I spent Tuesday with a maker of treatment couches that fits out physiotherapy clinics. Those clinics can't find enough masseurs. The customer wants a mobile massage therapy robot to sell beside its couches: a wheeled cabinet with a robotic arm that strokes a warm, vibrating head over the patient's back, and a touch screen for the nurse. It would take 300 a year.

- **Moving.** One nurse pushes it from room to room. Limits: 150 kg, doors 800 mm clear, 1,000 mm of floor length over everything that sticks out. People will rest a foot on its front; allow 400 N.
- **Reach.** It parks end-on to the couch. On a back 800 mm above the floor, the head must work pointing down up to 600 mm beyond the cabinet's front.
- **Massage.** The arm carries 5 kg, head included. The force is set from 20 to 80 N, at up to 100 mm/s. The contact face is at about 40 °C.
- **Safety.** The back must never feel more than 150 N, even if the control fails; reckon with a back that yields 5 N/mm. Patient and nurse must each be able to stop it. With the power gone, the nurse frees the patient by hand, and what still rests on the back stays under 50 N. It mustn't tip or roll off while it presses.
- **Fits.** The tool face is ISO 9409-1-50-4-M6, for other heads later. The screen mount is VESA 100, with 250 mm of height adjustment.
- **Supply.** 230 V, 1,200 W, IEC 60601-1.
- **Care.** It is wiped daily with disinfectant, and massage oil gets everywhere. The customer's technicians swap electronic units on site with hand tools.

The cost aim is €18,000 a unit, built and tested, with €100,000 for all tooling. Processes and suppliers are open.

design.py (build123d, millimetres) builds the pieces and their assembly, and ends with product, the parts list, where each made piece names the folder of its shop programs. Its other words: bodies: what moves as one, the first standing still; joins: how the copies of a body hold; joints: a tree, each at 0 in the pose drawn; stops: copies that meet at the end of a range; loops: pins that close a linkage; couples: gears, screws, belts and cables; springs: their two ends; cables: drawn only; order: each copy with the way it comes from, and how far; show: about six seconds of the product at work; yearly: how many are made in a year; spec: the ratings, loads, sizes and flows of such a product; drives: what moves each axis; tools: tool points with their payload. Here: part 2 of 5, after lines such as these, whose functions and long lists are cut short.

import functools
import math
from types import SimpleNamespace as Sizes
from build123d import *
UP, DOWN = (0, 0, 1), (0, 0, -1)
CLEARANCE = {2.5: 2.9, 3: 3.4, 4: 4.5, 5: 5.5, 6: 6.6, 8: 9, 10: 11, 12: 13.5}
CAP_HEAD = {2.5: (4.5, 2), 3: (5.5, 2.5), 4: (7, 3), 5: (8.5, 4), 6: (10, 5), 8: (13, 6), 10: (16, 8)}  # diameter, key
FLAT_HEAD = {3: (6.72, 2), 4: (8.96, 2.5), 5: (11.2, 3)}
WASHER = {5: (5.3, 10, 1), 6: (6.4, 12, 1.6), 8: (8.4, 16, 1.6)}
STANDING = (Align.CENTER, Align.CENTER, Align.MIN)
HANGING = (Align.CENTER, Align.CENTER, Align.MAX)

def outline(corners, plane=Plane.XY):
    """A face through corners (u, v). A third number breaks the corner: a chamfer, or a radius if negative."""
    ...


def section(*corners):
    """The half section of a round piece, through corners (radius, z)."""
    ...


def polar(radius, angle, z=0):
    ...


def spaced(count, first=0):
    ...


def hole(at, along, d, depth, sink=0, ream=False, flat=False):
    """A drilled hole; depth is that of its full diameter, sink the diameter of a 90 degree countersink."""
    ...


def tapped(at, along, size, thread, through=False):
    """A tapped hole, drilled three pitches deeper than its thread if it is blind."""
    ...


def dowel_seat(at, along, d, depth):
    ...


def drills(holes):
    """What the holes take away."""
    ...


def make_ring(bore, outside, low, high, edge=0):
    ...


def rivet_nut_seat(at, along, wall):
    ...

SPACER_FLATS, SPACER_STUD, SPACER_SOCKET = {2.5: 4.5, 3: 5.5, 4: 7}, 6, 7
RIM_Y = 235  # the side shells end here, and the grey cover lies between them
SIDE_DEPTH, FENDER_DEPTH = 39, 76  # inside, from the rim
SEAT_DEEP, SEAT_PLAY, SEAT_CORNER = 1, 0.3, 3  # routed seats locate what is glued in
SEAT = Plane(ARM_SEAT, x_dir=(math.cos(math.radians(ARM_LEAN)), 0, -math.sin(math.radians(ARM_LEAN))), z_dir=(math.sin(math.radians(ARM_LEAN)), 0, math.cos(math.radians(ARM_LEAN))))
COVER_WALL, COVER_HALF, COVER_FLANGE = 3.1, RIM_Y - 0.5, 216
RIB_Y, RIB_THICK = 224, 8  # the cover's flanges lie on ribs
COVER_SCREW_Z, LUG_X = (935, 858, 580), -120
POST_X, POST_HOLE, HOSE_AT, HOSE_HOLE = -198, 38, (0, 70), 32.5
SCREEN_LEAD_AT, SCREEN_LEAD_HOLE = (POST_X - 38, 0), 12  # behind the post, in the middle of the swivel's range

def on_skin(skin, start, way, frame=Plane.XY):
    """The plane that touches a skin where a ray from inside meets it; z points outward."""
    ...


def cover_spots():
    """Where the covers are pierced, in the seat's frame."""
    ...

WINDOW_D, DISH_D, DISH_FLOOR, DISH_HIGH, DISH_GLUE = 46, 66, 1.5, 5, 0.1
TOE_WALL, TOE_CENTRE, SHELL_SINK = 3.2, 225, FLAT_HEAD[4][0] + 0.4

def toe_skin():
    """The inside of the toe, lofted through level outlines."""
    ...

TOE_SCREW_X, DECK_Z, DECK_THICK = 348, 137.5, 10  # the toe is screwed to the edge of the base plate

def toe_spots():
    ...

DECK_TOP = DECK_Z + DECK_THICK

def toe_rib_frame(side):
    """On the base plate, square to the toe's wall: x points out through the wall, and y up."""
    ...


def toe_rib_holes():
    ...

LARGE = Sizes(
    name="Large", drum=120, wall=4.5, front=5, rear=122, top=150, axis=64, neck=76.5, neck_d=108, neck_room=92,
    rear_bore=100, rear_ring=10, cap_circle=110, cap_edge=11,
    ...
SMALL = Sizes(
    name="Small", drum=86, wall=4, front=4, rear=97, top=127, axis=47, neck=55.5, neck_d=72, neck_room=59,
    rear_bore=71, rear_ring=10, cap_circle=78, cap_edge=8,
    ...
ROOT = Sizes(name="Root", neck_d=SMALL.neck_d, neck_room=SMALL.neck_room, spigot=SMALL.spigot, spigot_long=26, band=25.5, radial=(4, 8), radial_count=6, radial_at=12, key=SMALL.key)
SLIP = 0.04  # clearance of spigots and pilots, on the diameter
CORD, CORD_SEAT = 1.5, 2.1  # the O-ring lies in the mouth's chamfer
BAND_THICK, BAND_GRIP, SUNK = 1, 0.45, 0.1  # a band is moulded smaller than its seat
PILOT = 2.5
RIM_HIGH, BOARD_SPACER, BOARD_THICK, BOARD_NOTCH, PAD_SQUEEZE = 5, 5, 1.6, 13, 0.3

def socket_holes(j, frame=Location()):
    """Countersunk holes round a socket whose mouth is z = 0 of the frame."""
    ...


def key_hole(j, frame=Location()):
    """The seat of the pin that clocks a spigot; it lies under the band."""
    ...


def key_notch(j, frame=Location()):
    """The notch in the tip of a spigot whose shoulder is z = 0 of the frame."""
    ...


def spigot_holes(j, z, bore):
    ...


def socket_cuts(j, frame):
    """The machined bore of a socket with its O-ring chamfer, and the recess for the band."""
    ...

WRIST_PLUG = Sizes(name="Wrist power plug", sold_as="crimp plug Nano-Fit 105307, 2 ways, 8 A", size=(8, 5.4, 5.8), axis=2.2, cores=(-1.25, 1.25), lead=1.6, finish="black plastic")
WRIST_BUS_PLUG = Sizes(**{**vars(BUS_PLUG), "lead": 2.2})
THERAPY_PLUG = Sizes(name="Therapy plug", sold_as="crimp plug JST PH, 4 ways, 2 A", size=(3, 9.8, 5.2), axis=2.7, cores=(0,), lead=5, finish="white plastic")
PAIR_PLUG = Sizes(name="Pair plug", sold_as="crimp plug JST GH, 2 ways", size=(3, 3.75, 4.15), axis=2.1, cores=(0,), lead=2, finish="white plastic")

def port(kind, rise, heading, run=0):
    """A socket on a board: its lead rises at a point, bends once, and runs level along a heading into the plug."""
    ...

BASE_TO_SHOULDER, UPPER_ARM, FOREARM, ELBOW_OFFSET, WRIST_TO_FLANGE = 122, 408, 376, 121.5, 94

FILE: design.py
FOOT_D, FOOT_THICK, FOOT_CIRCLE, FOOT_ROOM, FOOT_DOWEL = 170, 14, 140, 88, (6, 20)
FOOT_ANGLES, FOOT_DOWEL_ANGLES = (25, 155, 205, 335), spaced(2, 90)  # a straight driver passes the neck to all four bolts
BASE_HIGH = BASE_TO_SHOULDER - LARGE.axis
JUNCTION_RISE = 8.5  # of J1's junction over the inside of the cover


def socket_wall(j, room):
    """Half section of a turned socket, from the recess's shoulder over the mouth (z = 0) to the bore's floor."""
    band, r, deep = j.neck_d / 2 - BAND_THICK, j.spigot / 2, j.spigot_long + 1
    return [(j.neck_d / 2, -j.band), (band, -j.band), (band, 0), (r, 0, CORD_SEAT), (r, -deep), (room / 2, -deep)]


def foot_holes():
    bolts = [hole(polar(FOOT_CIRCLE / 2, a, -BASE_HIGH), UP, CLEARANCE[8], FOOT_THICK) for a in FOOT_ANGLES]
    return bolts + [dowel_seat(polar(FOOT_CIRCLE / 2, a, -BASE_HIGH), UP, FOOT_DOWEL[0], FOOT_THICK) for a in FOOT_DOWEL_ANGLES]


def make_arm_base():
    top = FOOT_THICK - BASE_HIGH
    with BuildPart() as base:
        revolve(section((FOOT_ROOM / 2, -BASE_HIGH, 1), (FOOT_D / 2, -BASE_HIGH, 1), (FOOT_D / 2, top, 2), (LARGE.neck_d / 2, top, -8), *socket_wall(LARGE, FOOT_ROOM)), Axis.Z)
        add(drills(foot_holes() + socket_holes(LARGE) + [key_hole(LARGE)]), mode=Mode.SUBTRACT)
    return base.part


COLLAR_D, COLLAR_CREST, COLLAR_THICK = 184, 4, 2.5


def collar_lines():
    """Upper and lower line of the boot that closes the cover round J1, each from the sleeve outward."""
    sleeve, drum, low = LARGE.neck_d / 2 - BAND_THICK, LARGE.drum / 2 + 1, COVER_WALL - JUNCTION_RISE
    upper = [(sleeve, 0), (drum - 0.5, 0), (drum, COLLAR_CREST), (drum + 2.5, COLLAR_CREST), (73, -0.5), (74, -2), (COLLAR_D / 2 - 3, low + COLLAR_THICK), (COLLAR_D / 2, low + 0.8)]
    lower = [(sleeve, -LARGE.band), (sleeve + 2, -LARGE.band), (sleeve + COLLAR_THICK, -COLLAR_THICK), (68, -COLLAR_THICK), (73, low), (COLLAR_D / 2, low)]
    return upper, lower


def make_collar():
    upper, lower = collar_lines()
    with BuildPart() as collar:
        revolve(section(*upper, *lower[::-1]), Axis.Z)
    return collar.part


ELBOW_DROP, ELBOW_REACH = ELBOW_OFFSET - LARGE.axis, 82
ELBOW_MOUTH = Pos(ELBOW_REACH, 0, -ELBOW_DROP) * Rot(0, 90, 0)
# Inner and outer point (x, z) of each round section between the two sockets
ELBOW_ROWS = [((54, -16), (-54, -16)), ((53.6, -17.5), (-52, -42)), ((53.6, -18.7), (-37, -69)), ((54, -19.9), (-8, -88)), ((54.6, -20.8), (25, -93.5)), ((56, -21.5), (56, -93.5))]
UPPER_TUBE = Sizes(ends=(LARGE, LARGE), turn=0, long=UPPER_ARM - 2 * LARGE.neck, waist=88, bore=80, collar=6, flare=42, blend=45)
FORE_TUBE = Sizes(ends=(ROOT, SMALL), turn=180, long=FOREARM - ELBOW_REACH - SMALL.neck, waist=66, bore=54, collar=6, flare=18, blend=30)


def link_holes(tube):
    first, second = tube.ends
    return spigot_holes(first, -first.radial_at, tube.bore) + spigot_holes(second, tube.long + second.radial_at, tube.bore)


def link_end(tube, j):
    spigot = (j.spigot - SLIP) / 2
    return [(tube.bore / 2, -j.spigot_long, 0.5), (spigot, -j.spigot_long, 0.8), (spigot, 0), (j.neck_d / 2, 0, 0.8), (j.neck_d / 2, tube.collar + 4, -tube.blend / 2), (tube.waist / 2, tube.flare, -tube.blend)]


def link_frames(tube):
    """The shoulders of both spigots; z points into the tube, and x to the notch."""
    return Location(), Pos(0, 0, tube.long) * Rot(180, 0, 0) * Rot(0, 0, tube.turn)


def link_tube(tube):
    first, second = tube.ends
    with BuildPart() as part:
        revolve(section(*link_end(tube, first), *[(r, tube.long - z, *edge) for r, z, *edge in link_end(tube, second)[::-1]]), Axis.Z)
        add(drills(link_holes(tube)), mode=Mode.SUBTRACT)
        add([key_notch(j, frame) for j, frame in zip(tube.ends, link_frames(tube))], mode=Mode.SUBTRACT)
    return part.part


def make_upper_tube():
    return link_tube(UPPER_TUBE)


def make_forearm_tube():
    return link_tube(FORE_TUBE)


def elbow_bend(large, small, past=0):
    """A bend from a diameter at J3 to one at the forearm, with straight ends that run past both mouths."""
    rings = []
    for k, (inner, outer) in enumerate(ELBOW_ROWS):
        a, b, share = Vector(inner[0], 0, inner[1]), Vector(outer[0], 0, outer[1]), k / (len(ELBOW_ROWS) - 1)
        less = (LARGE.neck_d - large) * (1 - share) + (SMALL.neck_d - small) * share
        rings.append(Wire.make_circle(((a - b).length - less) / 2, Plane((a + b) / 2, x_dir=a - b, z_dir=(a - b).cross(Vector(0, 1, 0)))))
    with BuildPart() as bend:
        add(Solid.make_loft(rings))
        extrude(Face(rings[0]), amount=past - ELBOW_ROWS[0][0][1], dir=UP)
        extrude(Face(rings[-1]), amount=past + ELBOW_REACH - ELBOW_ROWS[-1][0][0], dir=(1, 0, 0))
    return bend.part


def elbow_holes():
    return socket_holes(LARGE) + socket_holes(ROOT, ELBOW_MOUTH) + [key_hole(LARGE), key_hole(ROOT, ELBOW_MOUTH)]


def make_elbow():
    with BuildPart() as elbow:
        add(elbow_bend(LARGE.neck_d, SMALL.neck_d))
        add(elbow_bend(LARGE.neck_room, SMALL.neck_room, 1), mode=Mode.SUBTRACT)
        add(socket_cuts(LARGE, Location()) + socket_cuts(ROOT, ELBOW_MOUTH), mode=Mode.SUBTRACT)
        add(drills(elbow_holes()), mode=Mode.SUBTRACT)
    return elbow.part


# Tool face to ISO 9409-1-50-4-M6
TOOL_FACE, TOOL_CIRCLE, TOOL_RECESS, TOOL_DOWEL, TOOL_BORE = 63, 50, 31.5, 6, 22
TOOL_LONG, TOOL_PLATE, TOOL_ROOM = WRIST_TO_FLANGE - SMALL.axis, 15, 59
TOOL_ANGLES = spaced(4, 45)
SHROUD_ANGLES, SHROUD_SCREW_AT = spaced(3, 90), 9  # the screws of the sensor's cover, from the face


def tool_holes():
    bolts = [tapped(polar(TOOL_CIRCLE / 2, a, -TOOL_LONG), UP, 6, TOOL_PLATE, through=True) for a in TOOL_ANGLES]
    return bolts + [dowel_seat(polar(TOOL_CIRCLE / 2, 0, -TOOL_LONG), UP, TOOL_DOWEL, TOOL_PLATE)]


def shroud_threads():
    return [tapped(polar(SMALL.neck_d / 2, a, SHROUD_SCREW_AT - TOOL_LONG), polar(-1, a), 3, 6) for a in SHROUD_ANGLES]


def make_tool_flange():
    floor, face = TOOL_PLATE - TOOL_LONG, -TOOL_LONG
    with BuildPart() as flange:
        revolve(section((TOOL_BORE / 2, face + 6), (TOOL_RECESS / 2, face + 6), (TOOL_RECESS / 2, face, 0.5), (TOOL_FACE / 2, face, 0.5), (TOOL_FACE / 2, face + 3),
                        (SMALL.neck_d / 2, face + 3, 2), *socket_wall(SMALL, TOOL_ROOM), (TOOL_ROOM / 2, floor), (TOOL_BORE / 2, floor, 1)), Axis.Z)
        add(drills(tool_holes() + shroud_threads() + socket_holes(SMALL) + [key_hole(SMALL)]), mode=Mode.SUBTRACT)
    return flange.part


HOSE_D, HOSE_END_D, HOSE_SQUEEZE = 28, 16, 0.4  # corrugated conduits, which the clips squeeze
CLIP_WIDE, CLIP_WALL, CLIP_GAP, CLIP_LUG, CLIP_WAIST, CLIP_PITCH, CLIP_CORNER = 14, 3, 0.4, 8, 14, 6.4, 2.1


def hose_offset(tube):
    return tube.waist / 2 + CLIP_WAIST + HOSE_D / 2


def clip_screws(tube):
    return [tube.waist / 2 + CLIP_WAIST / 2, -tube.waist / 2 - CLIP_WAIST / 2]


def clip_holes(tube):
    """Each lug has a clearance hole and a thread, so that two like halves screw together."""
    rows = [(x, CLIP_LUG, way * CLIP_PITCH / 2) for way in (1, -1) for x in clip_screws(tube)]
    return [hole(at, (0, -1, 0), CLEARANCE[3], CLIP_LUG) for at in rows[:2]] + [tapped(at, (0, -1, 0), 3, CLIP_LUG, through=True) for at in rows[2:]]


def hose_clip(tube):
    """Half of a clip: it straps round the link (at the origin) and round the hose (on x)."""
    back = clip_screws(tube)[1] - 5.5
    with BuildPart() as clip:
        with BuildSketch() as half:
            Circle(tube.waist / 2 + CLIP_WALL)
            with Locations((hose_offset(tube), 0)):
                Circle(HOSE_D / 2 + CLIP_WALL)
            with Locations(((hose_offset(tube) + back) / 2, 0)):
                Rectangle(hose_offset(tube) - back, 2 * CLIP_LUG)
            Circle(tube.waist / 2, mode=Mode.SUBTRACT)
            with Locations((hose_offset(tube), 0)):
                Circle((HOSE_D - HOSE_SQUEEZE) / 2, mode=Mode.SUBTRACT)
            split(bisect_by=Plane.XZ.offset(-CLIP_GAP), keep=Keep.BOTTOM)
            fillet([corner for corner in half.vertices() if abs(corner.Y - CLIP_LUG) < 0.01], CLIP_CORNER)
        extrude(amount=CLIP_WIDE / 2, both=True)
        add(drills(clip_holes(tube)), mode=Mode.SUBTRACT)
    return clip.part


def make_upper_hose_clip():
    return hose_clip(UPPER_TUBE)


def make_forearm_hose_clip():
    return hose_clip(FORE_TUBE)


REDUCER_D, REDUCER_LONG, REDUCER_GRIP = 33, 42, 14


def make_hose_reducer():
    """The large conduit latches in a socket whose floor is z = 0; the small one passes through a second latch into it."""
    end = REDUCER_LONG - REDUCER_GRIP
    with BuildPart() as reducer:
        revolve(section((HOSE_D / 2, -REDUCER_GRIP, 0.5), (REDUCER_D / 2, -REDUCER_GRIP, 0.5), (REDUCER_D / 2, 6, -6), (HOSE_END_D / 2 + 3, end - 6, -6), (HOSE_END_D / 2 + 3, end, 0.5), (HOSE_END_D / 2, end, 0.5),
                        (HOSE_END_D / 2, 0), (HOSE_D / 2, 0)), Axis.Z)
    return reducer.part


# ---------------------------------------------------------------- therapy head: z runs from the tool face to the patient

SENSOR_D, SENSOR_LONG, SENSOR_CIRCLE, SENSOR_GRIP = 75, 21, 60, 10
SENSOR_ANGLES, SENSOR_PILOT, SENSOR_SOCKETS = spaced(4), 4, (10, 17, 6)
SENSOR_PORTS, SENSOR_MOUTH = ((WRIST_PLUG, 4), (WRIST_BUS_PLUG, -4)), -8
SHROUD_D, SHROUD_SPAN, SHROUD_GAP = (86, 80), (0.5 - TOOL_LONG, 15), 1  # to clear the sensor
CARRIER_D, CARRIER_TOP = 86, 29
HEAD_D, HEAD_BORE, HEAD_MOUTH, HEAD_ANGLES = 98, 86.3, 61, spaced(3, 60)
SLEEVE_D, SLEEVE_SPAN, SLEEVE_THICK, SLEEVE_GRIP, FOLD_ROOT, FOLD_WALL = 97, (52, 76), 2, 1, 83, 0.8
CARRIER_SCREW_Z, PLATE_SCREW_Z, PLATE_BACK, PLATE_FRONT = 25, 56.5, 53, 63
NOSE_D, NOSE_FROM, NOSE_END, NOSE_ROOM, NOSE_LEDGE = 102, 71, 116, 87, 4
FACE_D, FACE_BACK, FACE_TIP, FACE_CIRCLE = 76, 107, 121, 65
FACE_SEAL, FACE_GROOVE = (73, 2), (112.6, 115.3)  # an O-ring just under the nose's rim keeps oil and disinfectant out
# Nose, face and motor (0.44 kg) float on three rubber mounts: 51 N/mm along the axis, and 12 N/mm across with the sleeve's fold, which is 26 Hz.
# At 60 Hz the eccentric's 120 g mm swing the face by 0.33 each way, and 4 of its 17 N reach the sensor
SHAKER_D, SHAKER_LONG, SHAKER_FLANGE, SHAKER_CIRCLE = 28, 38, (41, 3), 35
MOUNT_D, MOUNT_LONG, MOUNT_STUD, MOUNT_ANGLES = 15, 20, 10, spaced(3)
MOUNT_BACK = FACE_BACK - NOSE_LEDGE - MOUNT_LONG
# 80 N sink the face by 1.6. The motor's back meets the overload switch after 1, and opens it after 2: it is set under a weight of 100 N, and has 4 of overtravel
SMALL_BARREL, THIN_NUT, PLUNGER, TRIP_GAP, OVERLOAD_BACK = 12, 3, 4, 1, 45
# The brake release lies flush in the shell, under the hand that takes the head
RELEASE_ANGLE, RELEASE_Z, RELEASE_D, RELEASE_THREAD, RELEASE_BOX = 225, 43, 15, 9, (8, 8, 5)
RELEASE_SEAT = Rot(0, 0, RELEASE_ANGLE) * Pos(HEAD_D / 2 - 1, 0, RELEASE_Z) * Rot(0, 90, 0)
RELEASE_WALL = (HEAD_D - HEAD_BORE) / 2 - 1.1
# The board sits on the back of the head plate with its sockets toward the wrist, where they lie open once the plate is drawn out
HEAD_BOARD, HEAD_BOARD_HOLE, HEAD_BOARD_CIRCLE, HEAD_SPACER, HEAD_BOARD_ANGLES = 64, 22, 54, 8, (45, 165, 285)
HEAD_DECK = Pos(0, 0, PLATE_BACK - HEAD_SPACER) * Rot(180, 0, 0)
LEAD_WAY_D, LEAD_WAY_AT, LEAD_WAYS, LOOP_AT = 10, 35.5, {"motor": 150, "heater": 270}, 38
HEAD_PORTS = {"therapy": port(THERAPY_PLUG, polar(LOOP_AT, 35), 255, 7),
              **{name: port(kind, polar(LEAD_WAY_AT, -LEAD_WAYS[name]), 180 - LEAD_WAYS[name], run) for name, kind, run in (("motor", PAIR_PLUG, 2), ("heater", WRIST_BUS_PLUG, 1))}}
HORN_WALL, HORN_BOSS, HORN_INSERT = 2.5, 11, (23, 10)
HORN_ROWS = [(50, 37, 8, 16), (36, 46, 14, 25), (18, 58, 16, 28), (0, 68, 16, 24), (-16, 71, 15, 17)]  # z, x, half thickness, half width
# An elbow turns the hose aside, 11 short of the drum of wrist 2
GLAND_D, GLAND_RISE, GLAND_REACH, GLAND_THREAD, GLAND_BORE, GLAND_TURN = 23, 16, 30, (20, 9), 14, 45


def sensor_holes():
    holes = [hole(polar(TOOL_CIRCLE / 2, a, SENSOR_LONG), DOWN, d, deep, flat=True) for a in TOOL_ANGLES for d, deep in ((6.6, SENSOR_LONG), (11, SENSOR_LONG - SENSOR_GRIP))]
    return holes + [hole(polar(TOOL_CIRCLE / 2, 0), UP, TOOL_DOWEL + SLIP, 7)] + [tapped(polar(SENSOR_CIRCLE / 2, a, SENSOR_LONG), DOWN, 5, 9) for a in SENSOR_ANGLES]


def make_force_sensor():
    pilot = (TOOL_RECESS - SLIP) / 2
    with BuildPart() as sensor:
        revolve(section((0, -SENSOR_PILOT), (pilot, -SENSOR_PILOT, 0.5), (pilot, 0), (SENSOR_D / 2, 0, 1), (SENSOR_D / 2, SENSOR_LONG, 1), (TOOL_RECESS / 2, SENSOR_LONG, 0.5), (TOOL_RECESS / 2, SENSOR_LONG - 3), (0, SENSOR_LONG - 3)), Axis.Z)
        with Locations((0, 0, -SENSOR_PILOT)):
            Box(*SENSOR_SOCKETS, align=HANGING)
        for kind, y in SENSOR_PORTS:
            long, wide, high = kind.size
            with Locations((high / 2 - kind.axis, y, SENSOR_MOUTH)):
                Box(high + 0.1, wide + 0.1, long, align=HANGING, mode=Mode.SUBTRACT)
        add(drills(sensor_holes()), mode=Mode.SUBTRACT)
    return sensor.part


def shroud_holes():
    (wide, narrow), (start, end) = SHROUD_D, SHROUD_SPAN
    r = (wide + (narrow - wide) * (-SHROUD_SCREW_AT - start) / (end - start)) / 2
    return [hole(polar(r, -a, -SHROUD_SCREW_AT), polar(-1, -a), CLEARANCE[3], r - SMALL.neck_d / 2, sink=FLAT_HEAD[3][0] + 2 * SUNK) for a in SHROUD_ANGLES]


def make_sensor_cover():
    """It stops on the tool flange's step, and keeps clear of sensor and head."""
    (wide, narrow), (start, end), bore, room = SHROUD_D, SHROUD_SPAN, SMALL.neck_d / 2 + 0.3, SENSOR_D / 2 + SHROUD_GAP
    with BuildPart() as cover:
        revolve(section((bore, start, 1), (wide / 2, start, 0.8), (narrow / 2, end, 0.4), (room, end), (room, -SHROUD_GAP), (TOOL_FACE / 2 + 1, -SHROUD_GAP), (TOOL_FACE / 2 + 1, -3), (bore, -3)), Axis.Z)
        add(drills(shroud_holes()), mode=Mode.SUBTRACT)
    return cover.part


def carrier_holes():
    thick = CARRIER_TOP - SENSOR_LONG
    holes = [hole(polar(SENSOR_CIRCLE / 2, a, CARRIER_TOP), DOWN, 5.5, thick) for a in SENSOR_ANGLES]
    return holes + [tapped(polar(CARRIER_D / 2, a, CARRIER_SCREW_Z), polar(-1, a), 3, 8) for a in HEAD_ANGLES]


def make_head_carrier():
    pilot = (TOOL_RECESS - SLIP) / 2
    with BuildPart() as carrier:
        revolve(section((10, SENSOR_LONG - PILOT), (pilot, SENSOR_LONG - PILOT, 0.5), (pilot, SENSOR_LONG), (CARRIER_D / 2, SENSOR_LONG, 0.5), (CARRIER_D / 2, CARRIER_TOP, 0.8), (10, CARRIER_TOP)), Axis.Z)
        add(drills(carrier_holes()), mode=Mode.SUBTRACT)
    return carrier.part


def horn(wall=0):
    with BuildPart() as part:
        for z, x, thick, wide in HORN_ROWS:
            with BuildSketch(Plane.XY.offset(z - (wall if z == HORN_ROWS[0][0] else 0))):
                with Locations((x, 0)):
                    Ellipse(thick - wall, wide - wall)
        loft()
    return part.part


def head_shell_holes():
    sink = FLAT_HEAD[3][0] + 2 * SUNK
    rows = ((HEAD_D / 2, CARRIER_SCREW_Z), (SLEEVE_D / 2 - SLEEVE_THICK, PLATE_SCREW_Z))
    return [hole(polar(r, a, z), polar(-1, a), CLEARANCE[3], r - HEAD_BORE / 2 + 0.5, sink=sink) for r, z in rows for a in HEAD_ANGLES]


def horn_holes():
    tip, x, *_ = HORN_ROWS[-1]
    return [hole((x, 0, tip), UP, HORN_INSERT[0] + 0.2, HORN_BOSS + 0.5, flat=True)]


def make_head_shell():
    start, end, seat = SLEEVE_SPAN[0], HEAD_MOUTH, SLEEVE_D / 2 - SLEEVE_THICK
    with BuildPart() as shell:
        revolve(section((0, SENSOR_LONG - 4), (HEAD_D / 2, SENSOR_LONG - 4, -4), (HEAD_D / 2, start, -1), (seat, start), (seat, end), (0, end)), Axis.Z)
        add(horn())
        add(split(horn(HORN_WALL), Plane.XY.offset(HORN_ROWS[-1][0] + HORN_BOSS), mode=Mode.PRIVATE), mode=Mode.SUBTRACT)
        revolve(section((0, 0), (HEAD_BORE / 2, 0), (HEAD_BORE / 2, end), (0, end)), Axis.Z, mode=Mode.SUBTRACT)
        add(drills(head_shell_holes() + horn_holes()), mode=Mode.SUBTRACT)
        with Locations(RELEASE_SEAT):
            Cylinder(RELEASE_D / 2 + 0.3, 3, align=STANDING, mode=Mode.SUBTRACT)
            Cylinder(SMALL_BARREL / 2 + 0.2, 2 * RELEASE_WALL, align=HANGING, mode=Mode.SUBTRACT)
        with Locations(RELEASE_SEAT * Pos(0, 0, -RELEASE_WALL)):  # a flat for the button's nut
            Cylinder(SMALL_BARREL / 2 + 3.5, THIN_NUT, align=HANGING, mode=Mode.SUBTRACT)
    return shell.part


def make_horn_insert():
    return make_ring(GLAND_THREAD[0], HORN_INSERT[0], 0, HORN_INSERT[1])


def sleeve_lines():
    """Inside and outside of the sleeve, from the shell to the nose: two cuffs, and a thin fold between them."""
    (start, end), outside, root = SLEEVE_SPAN, SLEEVE_D / 2, FOLD_ROOT / 2
    inside, low, high, middle = outside - SLEEVE_THICK - SLEEVE_GRIP, PLATE_FRONT + 0.2, NOSE_FROM - 0.2, (PLATE_FRONT + NOSE_FROM) / 2
    return ([(inside, start), (inside, low), (root, middle - 1), (root, middle + 1), (inside, high), (inside, end)],
            [(outside, start), (outside, low + FOLD_WALL), (inside + 0.2, low + FOLD_WALL), (root + FOLD_WALL, middle - 0.5), (root + FOLD_WALL, middle + 0.5),
             (inside + 0.2, high - FOLD_WALL), (outside, high - FOLD_WALL), (outside, end)])


def make_head_sleeve():
    inside, outside = sleeve_lines()
    with BuildPart() as sleeve:
        revolve(section(*outside, *inside[::-1]), Axis.Z)
    return sleeve.part


def plate_holes():
    thick = PLATE_FRONT - PLATE_BACK
    holes = [hole(polar(FACE_CIRCLE / 2, a, PLATE_BACK), UP, CLEARANCE[4], thick) for a in MOUNT_ANGLES]
    holes += [hole(polar(LEAD_WAY_AT, a, PLATE_BACK), UP, LEAD_WAY_D, thick) for a in LEAD_WAYS.values()]
    holes += [tapped(polar(HEAD_BOARD_CIRCLE / 2, -a, PLATE_BACK), UP, 3, thick, through=True) for a in HEAD_BOARD_ANGLES]
    return holes + [tapped(polar(CARRIER_D / 2, a, PLATE_SCREW_Z), polar(-1, a), 3, 8) for a in HEAD_ANGLES]


def make_head_plate():
    """Its flange lies on the shell's mouth. It carries the rubber mounts, the overload switch and the board."""
    bore, flange = SMALL_BARREL / 2, SLEEVE_D / 2 - SLEEVE_THICK
    with BuildPart() as plate:
        revolve(section((bore, PLATE_BACK), (CARRIER_D / 2, PLATE_BACK, 0.8), (CARRIER_D / 2, HEAD_MOUTH), (flange, HEAD_MOUTH), (flange, PLATE_FRONT, 0.8), (bore, PLATE_FRONT)), Axis.Z)
        add(drills(plate_holes()), mode=Mode.SUBTRACT)
    return plate.part


def make_rubber_mount():
    """Its stud stands on z = MOUNT_LONG, and its thread is at z = 0."""
    r = MOUNT_D / 2
    with BuildPart() as mount:
        revolve(section((2, 0), (r, 0, 0.3), (r, MOUNT_LONG, 0.3), (2, MOUNT_LONG), (2, MOUNT_LONG + MOUNT_STUD), (0, MOUNT_LONG + MOUNT_STUD), (0, SPACER_SOCKET), (2, SPACER_SOCKET)), Axis.Z)
    return mount.part


def make_overload_switch():
    """Its socket is in its back."""
    r, tip = SMALL_BARREL / 2, FACE_BACK - SHAKER_LONG - TRIP_GAP
    with BuildPart() as switch:
        revolve(section((0, OVERLOAD_BACK), (r, OVERLOAD_BACK, 0.5), (r, PLATE_FRONT, 0.5), (PLUNGER / 2, PLATE_FRONT), (PLUNGER / 2, tip, -1.5), (0, tip)), Axis.Z)
    return switch.part


def make_release_button():
    """Its face is sunk in a guard ring; its socket is in the side of its back."""
    r, guard = SMALL_BARREL / 2, RELEASE_D / 2
    with BuildPart() as button:
        revolve(section((0, -RELEASE_THREAD), (r, -RELEASE_THREAD), (r, 0), (guard, 0), (guard, 2, 0.5), (r - 1, 2), (r - 1, 1), (0, 1)), Axis.Z)
        with Locations((0, 0, -RELEASE_THREAD)):
            Box(*RELEASE_BOX, align=HANGING)
    return button.part


def nose_holes():
    return [hole(polar(FACE_CIRCLE / 2, a, FACE_BACK), DOWN, CLEARANCE[size], NOSE_LEDGE) for size, angles in ((3, HEAD_ANGLES), (4, MOUNT_ANGLES)) for a in angles]


def make_head_nose():
    joint, ledge, recess, neck = SLEEVE_SPAN[1], FACE_BACK - NOSE_LEDGE, FACE_D / 2 + 0.1, SLEEVE_D / 2 - SLEEVE_THICK
    with BuildPart() as nose:
        revolve(section((NOSE_ROOM / 2, NOSE_FROM, 0.8), (neck, NOSE_FROM, 0.8), (neck, joint), (NOSE_D / 2, joint, -3), (NOSE_D / 2, NOSE_END, -12), (recess, NOSE_END, 0.5),
                        (recess, FACE_BACK), (FACE_CIRCLE / 2 - 4, FACE_BACK), (FACE_CIRCLE / 2 - 4, ledge), (NOSE_ROOM / 2, ledge)), Axis.Z)
        add(drills(nose_holes()), mode=Mode.SUBTRACT)
    return nose.part


def face_holes():
    spots = [polar(FACE_CIRCLE / 2, a, FACE_BACK) for a in HEAD_ANGLES] + [polar(SHAKER_CIRCLE / 2, a, FACE_BACK) for a in spaced(2, 90)]
    return [tapped(at, UP, 3, 7) for at in spots] + [tapped(polar(FACE_CIRCLE / 2, a, FACE_BACK), UP, 4, 7.5) for a in MOUNT_ANGLES]


def make_therapy_face():
    (low, high), root = FACE_GROOVE, FACE_SEAL[0] / 2
    with BuildPart() as face:
        revolve(section((0, FACE_BACK), (FACE_D / 2, FACE_BACK, 0.5), (FACE_D / 2, low), (root, low), (root, high), (FACE_D / 2, high), (FACE_D / 2, NOSE_END + 2, -2), (FACE_D / 4, FACE_TIP, -150), (0, FACE_TIP)), Axis.Z)
        add(drills(face_holes()), mode=Mode.SUBTRACT)
    return face.part


def make_vibration_motor():
    flange, thick = SHAKER_FLANGE
    with BuildPart() as motor:
        revolve(section((0, 0), (flange / 2, 0), (flange / 2, -thick), (SHAKER_D / 2, -thick), (SHAKER_D / 2, -SHAKER_LONG, 1), (0, -SHAKER_LONG)), Axis.Z)
        with PolarLocations(SHAKER_CIRCLE / 2, 2, 90):
            Cylinder(CLEARANCE[3] / 2, thick, align=HANGING, mode=Mode.SUBTRACT)
    return motor.part


def make_heater():
    return make_ring(SHAKER_FLANGE[0] + 1, FACE_CIRCLE - 9, -1.5, 0)


def make_head_board():
    with BuildPart() as board:
        with BuildSketch():
            Circle(HEAD_BOARD / 2)
            Circle(HEAD_BOARD_HOLE / 2, mode=Mode.SUBTRACT)
            with Locations(*[polar(HEAD_BOARD_CIRCLE / 2, a) for a in HEAD_BOARD_ANGLES]):
                Circle(1.6, mode=Mode.SUBTRACT)
        extrude(amount=BOARD_THICK)
    return board.part


def make_hose_gland():
    """Its thread goes into the horn, up from z = 0; the conduit latches in the socket that points along x."""
    (size, long), corner = GLAND_THREAD, GLAND_D / 2 + 0.5
    with BuildPart() as gland:
        with BuildLine(Plane.XZ) as way:
            FilletPolyline((0, 0), (0, -GLAND_RISE), (GLAND_REACH, -GLAND_RISE), radius=corner)
        with BuildSketch():
            Circle(GLAND_D / 2)
        sweep(path=way.line)
        with BuildSketch():
            RegularPolygon(12.5, 6, major_radius=False)
        extrude(amount=-3.5)
        Cylinder(size / 2, long, align=STANDING)
        with BuildSketch():
            Circle(GLAND_BORE / 2)
        sweep(path=way.line, mode=Mode.SUBTRACT)
        Cylinder(GLAND_BORE / 2, long, align=STANDING, mode=Mode.SUBTRACT)
        with Locations(Pos(GLAND_REACH, 0, -GLAND_RISE) * Rot(0, -90, 0)):
            Cylinder(HOSE_END_D / 2, REDUCER_GRIP, align=STANDING, mode=Mode.SUBTRACT)
    return gland.part


# ---------------------------------------------------------------- frame, in the cabinet's coordinates

DECK_HALF, DECK_NOSE_Y, DECK_GAP = 228, (210, 180, 140, 100, 50), 1.5  # the plate's nose backs the toe
TUBE, TUBE_WALL, TUBE_CORNER = 40, 2.5, 4
REAR_X, FRONT_X, FRAME_Y = -316, 30, 200  # middles of the posts
REAR_TOP, FRONT_TOP = 1021, 990
BACK_X = REAR_X - TUBE / 2
RAIL_Z, RAIL_LONG, RAIL_X = (430, 690, 970), FRONT_X - REAR_X - TUBE, (FRONT_X + REAR_X) / 2
CROSS_LONG, CROSS_AT = 2 * FRAME_Y - TUBE, ((FRONT_X, 640), (FRONT_X, 790), (REAR_X, RAIL_Z[2]))
BLOCK_X, SHELF_SCREW_X = (RAIL_X - 90, RAIL_X + 90), (RAIL_X - 110, RAIL_X + 110)
# A side shell stands on its foot and on the neck of its lower rear block. The other three necks float 2 each way in the rails' holes, and so does the foot's screw:
# that takes the frame's 1 from welding and the shell's 0.4 for 10 K. The heads hang 3 to 6 behind the walls, and foam rings keep them drawn up
HOOK_D, HOOK_NECK, HOOK_THICK, HOOK_HOLE, HOOK_RISE, HOOK_FLOAT = 20, 8, 5, 26, 3, 2
HOOK_DROP = (HOOK_HOLE - HOOK_NECK - HOOK_FLOAT) / 2
HOOK_FOAM, HOOK_GAP = (14, 30, 3), 2
BLOCK_D, BLOCK_LONG = 30, RIM_Y + SIDE_DEPTH + SEAT_DEEP - FRAME_Y - TUBE / 2 - HOOK_GAP
SHELL_FOOT, SHELL_FOOT_AT, FOOT_WASHER = (30, 20, 67), (225, 218), (5.3, 15, 2)
DOOR_SCREW_Z, HOOD_SCREW_Z, HANDLE_Z = (180, 520, 860), 925, 1009
ARM_PLATE, ARM_PLATE_HOLE, CHEEK_Y, CHEEK_THICK = (190, 220, 15), 50, 105, 10
FOOT = SEAT.location * Pos(0, 0, JUNCTION_RISE - BASE_HIGH)  # the face that the arm stands on
BRIDGE, BRIDGE_DOWEL_X = (80, 430, 10), 11
AXLE_X, WHEEL_D, AXLE_D, AXLE_FROM, AXLE_SHOULDER, JOURNAL = -142, 250, 25, 150, 232, (20, 45)
CASTOR_X, CASTOR_Y, CASTOR_STEM = 310, 238, (12, 25)
BALLAST, BALLAST_X, BALLAST_BOLT_Y = (126, 380, 20), 270, 110  # two slabs over the castors, which a press on the patient unloads
FAN, FAN_AT, FAN_HOLES, FAN_Y = (120, 25), (125, 290), 105, 220
BRACKET_WIDE, BRACKET_FOOT, BRACKET_SCREWS, SHEET, BEND = 130, 32, (90, 18), 2, 2
SHELF, SHELF_LIP = (RAIL_LONG - 12, 2 * FRAME_Y + TUBE - 4), 16
EARTH_AT = (-20, 195)
DIN_X, DIN_LONG, DIN_HIGH, DIN_WIDE, DIN_SCREW_Y = -218, 330, 7.5, 35, 155
LEVELS = (DECK_TOP, RAIL_Z[0] + TUBE / 2 + SHEET, RAIL_Z[1] + TUBE / 2 + SHEET)

# Bought units: size, middle, level, and the sockets on their tops (from the middle)
ARM_SUPPLY = Sizes(size=(127, 295, 41), at=(135, 0), level=0, sockets=dict(mains=(-30, -120), out=(-30, 120)))
BACKUP = Sizes(size=(200, 160, 80), at=(-130, 20), level=0, sockets=dict(feed=(70, 50), arm=(-50, 55), control=(-50, -55), isolator=(10, 20), status=(10, -30)))

RELEASE_UNIT = Sizes(size=(110, 70, 40), at=(-220, -115), level=0, sockets=dict(button=(35, 15), out=(35, -15), status=(0, 15)))
GENERATOR = Sizes(size=(135, 260, 100), at=(-74, 0), level=1, sockets=dict(mains=(-30, -110), enable=(-30, 20), head=(20, 70), bus=(20, -30)))
CONTROLLER = Sizes(size=(140, 240, 70), at=(-78, -55), level=2, sockets=dict(power=(-40, -90), bus=(-40, 45), link=(30, -60), generator=(30, -10), reset=(-40, -25), release=(30, 90), backup=(30, 35)))
COMPUTER = Sizes(size=(120, 190, 55), at=(-222, -70), level=2, sockets=dict(power=(-30, -70), link=(30, -70), screen=(-30, 20), speaker=(30, -25), window=(30, 60)))
SHUNT = Sizes(size=(200, 80, 50), at=(-150, 125), level=2, sockets=dict(feed=(-70, 0), arm=(60, 0), minus=(0, 20)))
SIGNALS = Sizes(size=(110, 50, 30), at=(-222, 55), level=2, sockets=dict(bus=(-35, -12), safe=(0, -12), release=(0, 12), minus=(-35, 12), arm=(35, 0)))
TERMINALS = Sizes(size=(110, 50, 48), at=(DIN_X, -115), level=1, sockets=dict(inlet=(-45, -14), arm=(-45, 14), earth=(0, 14), generator=(45, -14)))
LOW_SUPPLY = Sizes(size=(125, 40, 113), at=(DIN_X, -60), level=1, sockets=dict(feed=(50, 10), relay=(15, 10), controller=(-15, -10), computer=(-50, -10), fan=(-50, 10), other_fan=(-15, 10)))
RELAY = Sizes(size=(99, 45, 114), at=(DIN_X, -15), level=1, sockets=dict(power=(40, -11), enable=(24, -11), reset=(8, -11), safe=(-8, -11), patient=(-24, -11), stop=(-40, -11),
                                                                        first=(40, 11), second=(24, 11), first_mirror=(8, 11), second_mirror=(-8, 11), overload=(-24, 11), other_stop=(-40, 11)))
CONTACTOR = Sizes(size=(58, 45, 70), at=(DIN_X, 35), level=1, sockets=dict(feed=(-20, -10), coil=(-10, 12), mirror=(10, 12), out=(20, -10)))
SECOND_CONTACTOR = Sizes(**{**vars(CONTACTOR), "at": (DIN_X, 100)})
BREAKER = Sizes(size=(85, 17.5, 70), at=(DIN_X, 136), level=1, sockets=dict(feed=(30, 0), out=(-30, 0)))
SOCKET, UNIT_EDGE, DIN_GROOVE = (12, 12, 6), 15, 4


def unit_holes(unit):
    return [tapped((a * (unit.size[0] / 2 - UNIT_EDGE), b * (unit.size[1] / 2 - UNIT_EDGE), 0), UP, 4, 9) for a in (-1, 1) for b in (-1, 1)]


def unit_screws(*units):
    return [(unit.at[0] + h.at.X, unit.at[1] + h.at.Y) for unit in units for h in unit_holes(unit)]


def make_unit(unit, on_rail=False):
    """A bought box with its sockets: screwed from below, or clipped onto 35 mm rail (EN 60715)."""
    with BuildPart() as box:
        Box(*unit.size, align=STANDING)
        chamfer(box.edges().filter_by(Axis.Y).group_by(Axis.Z)[-1], 2)
        with Locations(*[(x, y, unit.size[2]) for x, y in unit.sockets.values()]):
            Box(*SOCKET, align=STANDING)
        if on_rail:
            half, under = DIN_WIDE / 2, DIN_GROOVE - 1.05
            side = [(half + 0.5, 0), (half - 0.8, under), (half + 0.05, under), (half + 0.05, DIN_GROOVE)]
            extrude(outline(side + [(-x, z) for x, z in side[::-1]], Plane.XZ), amount=unit.size[1], both=True, mode=Mode.SUBTRACT)
        else:
            add(drills(unit_holes(unit)), mode=Mode.SUBTRACT)
    return box.part


def make_mounting_rail():
    half = DIN_WIDE / 2
    side = [(13.5, 0), (13.5, DIN_HIGH - 1), (half, DIN_HIGH - 1), (half, DIN_HIGH), (12.5, DIN_HIGH), (12.5, 1)]
    with BuildPart() as rail:
        extrude(outline(side + [(-x, z) for x, z in side[::-1]], Plane.XZ), amount=DIN_LONG / 2, both=True)
        with GridLocations(0, 2 * DIN_SCREW_Y, 1, 2):
            Cylinder(CLEARANCE[5] / 2, 4, mode=Mode.SUBTRACT)
    return rail.part


# The leads change level in a shaft behind the shelves, between the teeth of two combs
SHAFT_X, COMB_WAYS, COMB_PITCH, COMB_TOOTH, COMB_THICK, COMB_CLIP = BACK_X + 25, 30, 11, 3, 3, 10
LIP_X = RAIL_X - SHELF[0] / 2


def make_cable_comb():
    """It clips onto a shelf's rear lip, whose outer top edge is the y axis."""
    reach, long, wall = LIP_X - SHAFT_X + 6, COMB_WAYS * COMB_PITCH + COMB_TOOTH, 2
    side = [(-reach, COMB_THICK), (-reach, 0), (-wall, 0), (-wall, -COMB_CLIP), (0, -COMB_CLIP, 0.6), (0, 0), (SHEET, 0), (SHEET, -COMB_CLIP, 0.6), (SHEET + wall, -COMB_CLIP), (SHEET + wall, COMB_THICK, -1)]
    with BuildPart() as comb:
        extrude(outline(side, Plane.XZ), amount=long / 2, both=True)
        with BuildSketch():
            with Locations((-reach, 0)):
                with GridLocations(0, COMB_PITCH, 1, COMB_WAYS):
                    Rectangle(2 * (reach - 2 * wall), COMB_PITCH - COMB_TOOTH)
        extrude(amount=COMB_THICK, mode=Mode.SUBTRACT)
    return comb.part


LUG_THICK, LUG_REACH, LUG_HIGH, TOOTHED_THICK = 0.8, 9.5, 8, 0.6


def make_earth_lug():
    with BuildPart() as lug:
        with BuildSketch():
            Circle(WASHER[5][1] / 2)
            Rectangle(LUG_REACH, 4, align=(Align.MIN, Align.CENTER))
            Circle(WASHER[5][0] / 2, mode=Mode.SUBTRACT)
        extrude(amount=LUG_THICK)
        with Locations((LUG_REACH, 0, 0)):
            Cylinder(2.25, LUG_HIGH, align=STANDING)
    return lug.part


def make_toothed_lock_washer():
    with BuildPart() as washer:
        add(make_ring(*WASHER[5][:2], 0, TOOTHED_THICK))
        with PolarLocations(WASHER[5][1] / 2, 11):
            Box(2, 0.6, 2, mode=Mode.SUBTRACT)
    return washer.part


def bracket_screws():
    return [(FAN_AT[0] + a * BRACKET_SCREWS[0] / 2, b * (FAN_Y - BRACKET_SCREWS[1])) for b in (-1, 1) for a in (-1, 1)]


def toe_rib_screws():
    return [tuple(toe_rib_frame(side).from_local_coords(h.at))[:2] for side in (-1, 1) for h in toe_rib_holes()]


def shell_foot_screws():
    return [(SHELL_FOOT_AT[0], side * SHELL_FOOT_AT[1]) for side in (-1, 1)]


def hook_spots():
    """x and z of a shell's blocks; the first one rests in its hole."""
    spots = [(x, z + HOOK_RISE - HOOK_DROP) for x in BLOCK_X for z in RAIL_Z[::2]]
    return [(x, z + HOOK_FLOAT / 2 * (1 if k else -1)) for k, (x, z) in enumerate(spots)]


def deck_holes():
    down = lambda x, y, size: tapped((x, y, DECK_TOP), DOWN, size, DECK_THICK, through=True)
    holes = [hole((CASTOR_X, side * CASTOR_Y, DECK_TOP), DOWN, CASTOR_STEM[0] + 0.5, DECK_THICK) for side in (-1, 1)] + [down(BALLAST_X, side * BALLAST_BOLT_Y, 10) for side in (-1, 1)]
    holes += [down(x, y, 5) for x, y in bracket_screws() + [EARTH_AT]] + [hole((x, y, DECK_TOP), DOWN, CLEARANCE[4], DECK_THICK) for x, y in unit_screws(ARM_SUPPLY, BACKUP, RELEASE_UNIT)]
    holes += [hole((x, y, DECK_TOP), DOWN, CLEARANCE[5], DECK_THICK) for x, y in toe_rib_screws()]
    holes += [hole((x, y, DECK_TOP), DOWN, 5 + 2 * HOOK_FLOAT, DECK_THICK) for x, y in shell_foot_screws()]
    holes += [hole((x, side * FRAME_Y, DECK_TOP), DOWN, 6, DECK_THICK) for x in (REAR_X, FRONT_X) for side in (-1, 1)]  # vents of the posts
    return holes + [tapped(spot.origin - spot.z_dir * 0.6, -spot.z_dir, 4, 11) for spot in toe_spots()]


def make_base_plate():
    spot = toe_spots()[1]
    out = Vector(spot.z_dir.X, spot.z_dir.Y).normalized()
    tip, along = Vector(spot.origin.X, spot.origin.Y) - out * 0.9, Vector(out.Y, -out.X)
    tab = [(p.X, p.Y) for p in (tip - along * 6, tip + along * 6)]
    nose = [(on_skin(toe_skin(), (TOE_CENTRE, y, DECK_TOP), (1, 0, 0)).origin.X - DECK_GAP, y, -40) for y in DECK_NOSE_Y]
    side = [(BACK_X, DECK_HALF), (270, DECK_HALF, -10), (285, CASTOR_Y + 18, -10), (CASTOR_X + 15, CASTOR_Y + 16), *tab, *nose]
    with BuildPart() as plate:
        extrude(outline(side + [(x, -y, *edge) for x, y, *edge in side[::-1]], Plane.XY.offset(DECK_Z)), amount=DECK_THICK, dir=UP)
        add(drills(deck_holes()), mode=Mode.SUBTRACT)
    return plate.part


def square_tube(plane, start, end, holes=()):
    with BuildPart() as tube:
        with BuildSketch(plane.offset(start)):
            RectangleRounded(TUBE, TUBE, TUBE_CORNER)
            RectangleRounded(TUBE - 2 * TUBE_WALL, TUBE - 2 * TUBE_WALL, TUBE_CORNER - TUBE_WALL, mode=Mode.SUBTRACT)
        extrude(amount=end - start)
        if holes:
            add(drills(holes), mode=Mode.SUBTRACT)
    return tube.part


def wall_screw(middle, inward, size):
    """A screw's head passes the inner wall of a tube and bears on the outer one."""
    return [hole(middle - way * TUBE / 2, way, d, TUBE_WALL + 1) for way, d in ((inward, CLEARANCE[size]), (-inward, CAP_HEAD[size][0] + 1))]


def panel_seats():
    return [rivet_nut_seat((-TUBE / 2, 0, z), (1, 0, 0), TUBE_WALL) for z in (*DOOR_SCREW_Z, HOOD_SCREW_Z)]


def rear_post_holes():
    return panel_seats() + wall_screw(Vector(0, 0, HANDLE_Z), Vector(1, 0, 0), 8)


def make_rear_post():
    return square_tube(Plane.XY, DECK_TOP, REAR_TOP, rear_post_holes())


def make_front_post():
    return square_tube(Plane.XY, DECK_TOP, FRONT_TOP)


def shelf_seats():
    return [rivet_nut_seat((x - RAIL_X, 0, TUBE / 2), DOWN, TUBE_WALL) for x in SHELF_SCREW_X]


def side_rail_holes():
    return [hole((x - RAIL_X, -TUBE / 2, HOOK_RISE), (0, 1, 0), HOOK_HOLE, TUBE_WALL + 1) for x in BLOCK_X] + shelf_seats()


def make_side_rail():
    return square_tube(Plane.YZ, -RAIL_LONG / 2, RAIL_LONG / 2, side_rail_holes())


def cross_rail_holes():
    return [hole((0, 0, -TUBE / 2), UP, 6, TUBE_WALL + 1)]  # vent


def make_cross_rail():
    return square_tube(Plane.XZ, -CROSS_LONG / 2, CROSS_LONG / 2, cross_rail_holes())


def arm_plate_holes():
    holes = [tapped(polar(FOOT_CIRCLE / 2, a), DOWN, 8, ARM_PLATE[2], through=True) for a in FOOT_ANGLES]
    return holes + [hole(polar(FOOT_CIRCLE / 2, a), DOWN, FOOT_DOWEL[0] + 0.05, ARM_PLATE[2], ream=True) for a in FOOT_DOWEL_ANGLES]


def make_arm_plate():
    with BuildPart() as plate:
        with BuildSketch():
            RectangleRounded(ARM_PLATE[0], ARM_PLATE[1] + 16, 10)
            Circle(ARM_PLATE_HOLE / 2, mode=Mode.SUBTRACT)
        extrude(amount=-ARM_PLATE[2])
        add(drills(arm_plate_holes()), mode=Mode.SUBTRACT)
    return plate.part


def make_cheek():
    """Drawn as seen from the side: x forward, y up."""
    high, low = ((FOOT * Pos(way * (ARM_PLATE[0] / 2 - 8), 0, -ARM_PLATE[2])).position for way in (-1, 1))
    back, foot = FRONT_X + TUBE / 2, CROSS_AT[0][1] - TUBE / 2
    with BuildPart() as cheek:
        extrude(outline([(back, foot), (back + 25, foot, -8), (low.X, low.Z - 25, -15), (low.X, low.Z), (high.X, high.Z), (back, high.Z, -8)]), amount=CHEEK_THICK, dir=UP)
    return cheek.part


def bridge_holes():
    return [hole((0, 0, BRIDGE[2]), DOWN, CLEARANCE[8], BRIDGE[2]), hole((BRIDGE_DOWEL_X, 0, BRIDGE[2]), DOWN, FOOT_DOWEL[0] + 0.1, BRIDGE[2])]


def make_bridge():
    with BuildPart() as bridge:
        with BuildSketch():
            RectangleRounded(*BRIDGE[:2], 5)
            with Locations((SCREEN_LEAD_AT[0] - POST_X - 10, 0)):
                SlotCenterToCenter(20, 20, mode=Mode.SUBTRACT)
        extrude(amount=BRIDGE[2])
        add(drills(bridge_holes()), mode=Mode.SUBTRACT)
    return bridge.part


FINGER, FINGER_TIP, RIB_SPAN, SPEAKER_SCREWS = 24, 16, (510, 905), (30, 60)


def finger_frames():
    """The tips that carry the cover, as seen from the side: x points out through the cover."""
    spots = [Plane(SEAT.location * spot.location) for spot in cover_spots().screws[:len(COVER_SCREW_Z) + 1]]
    return [Plane((s.origin.X, s.origin.Z, 0), x_dir=(s.z_dir.X, s.z_dir.Z, 0), z_dir=UP) for s in spots]


def finger(frame, long):
    half, tip = FINGER / 2, FINGER_TIP / 2
    return outline([(-long, -half), (-12, -half), (-0.1, -tip), (-0.1, tip), (-12, half), (-long, half)], frame)


def finger_hole(frame):
    return tapped(frame.from_local_coords((-0.1, 0, RIB_THICK / 2)), -frame.x_dir, 4, 11)


def rib_holes():
    *fingers, _ = finger_frames()
    return [finger_hole(f) for f in fingers] + [hole(fingers[-1].from_local_coords((-x, 0, 0)), UP, CLEARANCE[4], RIB_THICK) for x in SPEAKER_SCREWS]


def make_cover_rib():
    with BuildPart() as rib:
        with BuildSketch():
            with Locations((FRONT_X - 4, sum(RIB_SPAN) / 2)):
                RectangleRounded(FINGER, RIB_SPAN[1] - RIB_SPAN[0], 4)
            for frame in finger_frames()[:-1]:
                add(finger(frame, (frame.origin.X - FRONT_X + 4) / frame.x_dir.X))
        extrude(amount=RIB_THICK)
        add(drills(rib_holes()), mode=Mode.SUBTRACT)
    return rib.part


def lug_holes():
    return [finger_hole(finger_frames()[-1])]


def make_cover_lug():
    frame = finger_frames()[-1]
    with BuildPart() as lug:
        extrude(finger(frame, frame.origin.Y - RAIL_Z[2] + 10), amount=RIB_THICK, dir=UP)
        add(drills(lug_holes()), mode=Mode.SUBTRACT)
    return lug.part


def axle_holes():
    return [tapped((0, 0, AXLE_SHOULDER + JOURNAL[1]), DOWN, 8, 17)]


def make_stub_axle():
    journal, end = (JOURNAL[0] - SLIP) / 2, AXLE_SHOULDER + JOURNAL[1]
    with BuildPart() as axle:
        revolve(section((0, AXLE_FROM), (AXLE_D / 2, AXLE_FROM, 1), (AXLE_D / 2, AXLE_SHOULDER, 0.5), (journal, AXLE_SHOULDER), (journal, end, 1), (0, end)), Axis.Z)
        add(drills(axle_holes()), mode=Mode.SUBTRACT)
    return axle.part


def make_rear_wheel():
    # Hub and tyre are one piece with its two ball bearings
    side = [(JOURNAL[0] / 2, 0), (24, 0), (26, 16), (92, 16), (96, 1), (WHEEL_D / 2, 1, -15)]
    wide = JOURNAL[1] - 5
    with BuildPart() as wheel:
        revolve(section(*side, *[(r, wide - z if r > 25 else JOURNAL[1] - 0.3, *edge) for r, z, *edge in side[::-1]]), Axis.Z)
    return wheel.part


def ballast_holes():
    return [hole((0, side * BALLAST_BOLT_Y, BALLAST[2]), DOWN, CLEARANCE[10], BALLAST[2]) for side in (-1, 1)]


def make_ballast():
    with BuildPart() as slab:
        with BuildSketch():
            RectangleRounded(*BALLAST[:2], 15)
        extrude(amount=BALLAST[2])
        add(drills(ballast_holes()), mode=Mode.SUBTRACT)
    return slab.part


def make_shell_block():
    """Its shoulder, z = 0, lies on the foam ring."""
    behind = -HOOK_GAP - TUBE_WALL
    with BuildPart() as block:
        revolve(section((0, behind - HOOK_THICK), (HOOK_D / 2, behind - HOOK_THICK, 1.5), (HOOK_D / 2, behind), (HOOK_NECK / 2, behind), (HOOK_NECK / 2, 0),
                        (BLOCK_D / 2, 0, 1), (BLOCK_D / 2, BLOCK_LONG, 0.3), (0, BLOCK_LONG)), Axis.Z)
    return block.part


def shell_foot_holes():
    return [tapped((0, 0, SHELL_FOOT_AT[1] - RIM_Y - SIDE_DEPTH - SEAT_DEEP), (0, 1, 0), 5, SHELL_FOOT[1], through=True)]


def make_shell_foot():
    """It is glued to the shell by z = 0, and stands on y = 0."""
    with BuildPart() as foot:
        Box(*SHELL_FOOT, align=(Align.CENTER, Align.MIN, Align.MAX))
        add(drills(shell_foot_holes()), mode=Mode.SUBTRACT)
    return foot.part


def channel(half, high, thick, radius):
    """The section of a bent U, open upward, with its outside on v = 0."""
    side = [(half, 0, -radius - thick), (half, high), (half - thick, high), (half - thick, thick, -radius)]
    return side + [(-u, v, *edge) for u, v, *edge in side[::-1]]


def shelf_holes(level):
    """x, y and diameter, from the shelf's middle."""
    spots = [(x, side * FRAME_Y, CLEARANCE[5]) for x in SHELF_SCREW_X for side in (-1, 1)]
    spots += [(x, y, CLEARANCE[4]) for x, y in unit_screws(*[u for u in (GENERATOR, CONTROLLER, COMPUTER, SHUNT, SIGNALS) if u.level == level])]
    spots += [(DIN_X, side * DIN_SCREW_Y, CLEARANCE[5]) for side in (-1, 1) if level == 1]
    return [(x - RAIL_X, y, d) for x, y, d in spots]


def shelf(level):
    with BuildPart() as part:
        extrude(outline(channel(SHELF[0] / 2, SHELF_LIP, SHEET, BEND), Plane.XZ), amount=SHELF[1] / 2, both=True)
        add(drills([hole((x, y, 0), UP, d, SHEET) for x, y, d in shelf_holes(level)]), mode=Mode.SUBTRACT)
    return part.part


def make_lower_shelf():
    return shelf(1)


def make_upper_shelf():
    return shelf(2)


FAN_RISE, FAN_OPENING = FAN_AT[1] - DECK_TOP, 114
BRACKET_HIGH = FAN_RISE + BRACKET_WIDE / 2


def make_fan_bracket():
    """The upright stands behind y = 0, and the foot points along y."""
    side = [(-SHEET, 0, -BEND - SHEET), (BRACKET_FOOT, 0), (BRACKET_FOOT, SHEET), (0, SHEET, -BEND), (0, BRACKET_HIGH), (-SHEET, BRACKET_HIGH)]
    with BuildPart() as bracket:
        extrude(outline(side, Plane.YZ), amount=BRACKET_WIDE / 2, both=True)
        with BuildSketch(Plane.XZ.shift_origin((0, 0, FAN_RISE))):
            Circle(FAN_OPENING / 2)
            with GridLocations(FAN_HOLES, FAN_HOLES, 2, 2):
                Circle(CLEARANCE[4] / 2)
        extrude(amount=SHEET, mode=Mode.SUBTRACT)
        add(drills([hole((a * BRACKET_SCREWS[0] / 2, BRACKET_SCREWS[1], 0), UP, CLEARANCE[5], SHEET) for a in (-1, 1)]), mode=Mode.SUBTRACT)
    return bracket.part


def fan_holes():
    return [tapped((a * FAN_HOLES / 2, b * FAN_HOLES / 2, 0), UP, 4, 10) for a in (-1, 1) for b in (-1, 1)]


def make_fan():
    # Frame and impeller are one piece
    size, deep = FAN
    with BuildPart() as fan:
        with BuildSketch():
            RectangleRounded(size, size, 5)
            Circle(FAN_OPENING / 2, mode=Mode.SUBTRACT)
            Circle(21)
        extrude(amount=deep)
        for angle in (45, 135):
            Box(FAN_OPENING + 2, 4, 3, rotation=(0, 0, angle), align=STANDING)
        with PolarLocations(37, 7):
            with Locations(Pos(0, 0, 14) * Rot(35, 0, 0)):
                Box(36, 24, 1.5)
        add(drills(fan_holes()), mode=Mode.SUBTRACT)
    return fan.part


PANEL_HALF, DOOR_SPAN, HOOD_FROM, HOOD_TOP, HOOD_END, HOOD_ROLL = RIM_Y - 1, (118, 898), 900, 1056, -255, 32
HOOD_SEAL, HOOD_SEAL_X = (12, 6), -275  # the hood runs on under the cover, and a foam strip shuts the lap
HOLDER_AT, PATIENT_LEAD_AT = (-40, 940), (10, 925)
INLET_AT, INLET_CUTOUT, INLET_SCREWS, DOOR_EARTH_AT, HOOD_EARTH_AT = (-110, 240), (28, 58), 40, (130, 240), (-130, 925)
ISOLATOR_AT, ISOLATOR, ISOLATOR_PLATE, ISOLATOR_SCREWS = (-15, 280), (44, 60), 66, 56  # the main switch, with its body's width and depth
LOUVRE, LOUVRE_Z, LOUVRE_GRID, LOUVRE_PITCH = (70, 5), 790, (3, 6), (90, 14)
BACK = Plane((BACK_X, 0, 0), x_dir=(0, -1, 0), z_dir=(-1, 0, 0))  # seen from behind: y up
HANDLE_D, HANDLE_OUT, HANDLE_BEND = 20, 100, 45


def make_rear_door():
    with BuildPart() as door:
        with BuildSketch():
            with Locations((0, sum(DOOR_SPAN) / 2)):
                RectangleRounded(2 * PANEL_HALF, DOOR_SPAN[1] - DOOR_SPAN[0], 3)
            with Locations(*[(side * FRAME_Y, z) for side in (-1, 1) for z in DOOR_SCREW_Z], DOOR_EARTH_AT):
                Circle(CLEARANCE[5] / 2, mode=Mode.SUBTRACT)
            with Locations(INLET_AT):  # fused IEC 60320 C14 inlet
                RectangleRounded(*INLET_CUTOUT, 1, mode=Mode.SUBTRACT)
                with GridLocations(INLET_SCREWS, 0, 2, 1):
                    Circle(CLEARANCE[3] / 2, mode=Mode.SUBTRACT)
            with Locations(ISOLATOR_AT):
                RectangleRounded(ISOLATOR[0] + 1, ISOLATOR[0] + 1, 2, mode=Mode.SUBTRACT)
                with GridLocations(ISOLATOR_SCREWS, ISOLATOR_SCREWS, 2, 2):
                    Circle(CLEARANCE[3] / 2, mode=Mode.SUBTRACT)
            with Locations((0, LOUVRE_Z)):
                with GridLocations(*LOUVRE_PITCH, *LOUVRE_GRID):
                    SlotOverall(*LOUVRE, mode=Mode.SUBTRACT)
        extrude(amount=SHEET)
    return door.part


def hood_holes():
    return [(side * FRAME_Y, z, d) for side in (-1, 1) for z, d in ((HOOD_SCREW_Z, CLEARANCE[5]), (HANDLE_Z, CLEARANCE[8]))] + \
        [(-x, z, d) for (x, z), d in ((HOOD_EARTH_AT, CLEARANCE[5]), (HOLDER_AT, CLEARANCE[5]), (PATIENT_LEAD_AT, LEAD_GLAND.thread + 0.3))]


def make_rear_hood():
    side = [(BACK_X, HOOD_FROM), (BACK_X, HOOD_TOP - SHEET, -HOOD_ROLL), (HOOD_END, HOOD_TOP - SHEET), (HOOD_END, HOOD_TOP), (BACK_X - SHEET, HOOD_TOP, -HOOD_ROLL - SHEET), (BACK_X - SHEET, HOOD_FROM)]
    with BuildPart() as hood:
        extrude(outline(side, Plane.XZ), amount=PANEL_HALF, both=True)
        add(drills([hole((BACK_X, y, z), (-1, 0, 0), d, SHEET) for y, z, d in hood_holes()]), mode=Mode.SUBTRACT)
    return hood.part


def make_hood_seal():
    with BuildPart() as strip:
        Box(HOOD_SEAL[0], 2 * PANEL_HALF, HOOD_SEAL[1], align=STANDING)
    return strip.part


def handle_holes():
    return [tapped((0, side * FRAME_Y, 0), (-1, 0, 0), 8, 20) for side in (-1, 1)]


def make_handle():
    with BuildPart() as handle:
        with BuildLine() as path:
            FilletPolyline((0, -FRAME_Y), (-HANDLE_OUT, -FRAME_Y), (-HANDLE_OUT, FRAME_Y), (0, FRAME_Y), radius=HANDLE_BEND)
        with BuildSketch(Plane.YZ.shift_origin((0, -FRAME_Y, 0))):
            Circle(HANDLE_D / 2)
        sweep(path=path.line)
        add(drills(handle_holes()), mode=Mode.SUBTRACT)
    return handle.part


def make_mains_inlet():
    with BuildPart() as inlet:
        with BuildSketch():
            RectangleRounded(INLET_SCREWS + 10, INLET_CUTOUT[1] + 6, 5)
            with GridLocations(INLET_SCREWS, 0, 2, 1):
                Circle(CLEARANCE[3] / 2, mode=Mode.SUBTRACT)
        extrude(amount=3)
        with BuildSketch():
            RectangleRounded(INLET_CUTOUT[0] - 0.6, INLET_CUTOUT[1] - 0.6, 1.5)
        extrude(amount=-40)
        with Locations((0, -15, 3)):
            Box(24, 16, 16, align=HANGING, mode=Mode.SUBTRACT)
        with Locations((0, 14, 3)):  # the fuse drawer
            Box(24, 12, 1.5, align=STANDING)
    return inlet.part


def make_main_switch():
    """The door's face is z = 0; the knob takes a padlock in the off position."""
    wide, deep = ISOLATOR
    with BuildPart() as switch:
        with BuildSketch():
            RectangleRounded(ISOLATOR_PLATE, ISOLATOR_PLATE, 5)
            with GridLocations(ISOLATOR_SCREWS, ISOLATOR_SCREWS, 2, 2):
                Circle(CLEARANCE[3] / 2, mode=Mode.SUBTRACT)
        extrude(amount=3)
        with BuildSketch():
            RectangleRounded(wide, wide, 3)
        extrude(amount=-deep)
        Cylinder(wide / 2 + 2, 12, align=STANDING)
        with BuildSketch():
            SlotOverall(wide, 10, rotation=90)
        extrude(amount=28)
        with Locations((0, 12, 20)):
            Cylinder(3, wide, rotation=(0, 90, 0), mode=Mode.SUBTRACT)
    return switch.part


# Parts for 22 mm panel holes: the panel's face is z = 0
BARREL, BARREL_PITCH, STOP_LONG, WINDOW_LONG = 22, 1, 40, 28


def make_stop_button():
    with BuildPart() as button:
        revolve(section((0, -STOP_LONG), (10, -STOP_LONG), (10, -16), (BARREL / 2, -16), (BARREL / 2, 0), (16, 0), (16, 3), (11, 3), (11, 7), (20, 7, -1), (20, 15, -6), (0, 16)), Axis.Z)
    return button.part


def make_sensor_window():
    with BuildPart() as window:
        revolve(section((0, -WINDOW_LONG), (10, -WINDOW_LONG), (10, -16), (BARREL / 2, -16), (BARREL / 2, 0), (WINDOW_D / 2, 0), (WINDOW_D / 2, 2), (16, 6, -20), (0, 7)), Axis.Z)
    return window.part


def make_panel_nut(d, high=5, wall=3):
    with BuildPart() as nut:
        with BuildSketch():
            RegularPolygon(d / 2 + wall, 6, major_radius=False)
            Circle(d / 2, mode=Mode.SUBTRACT)
        extrude(amount=high)
    return nut.part


# Fittings that grip a conduit or a cable; the panel's face is z = 0
FITTING_PITCH = 1.5
HOSE_FITTING = Sizes(thread=32, long=13, outside=42, high=26, bore=HOSE_D, floor=4, passage=24)
LEAD_GLAND = Sizes(thread=12, long=8, outside=17, high=20, bore=6, floor=6, passage=7)
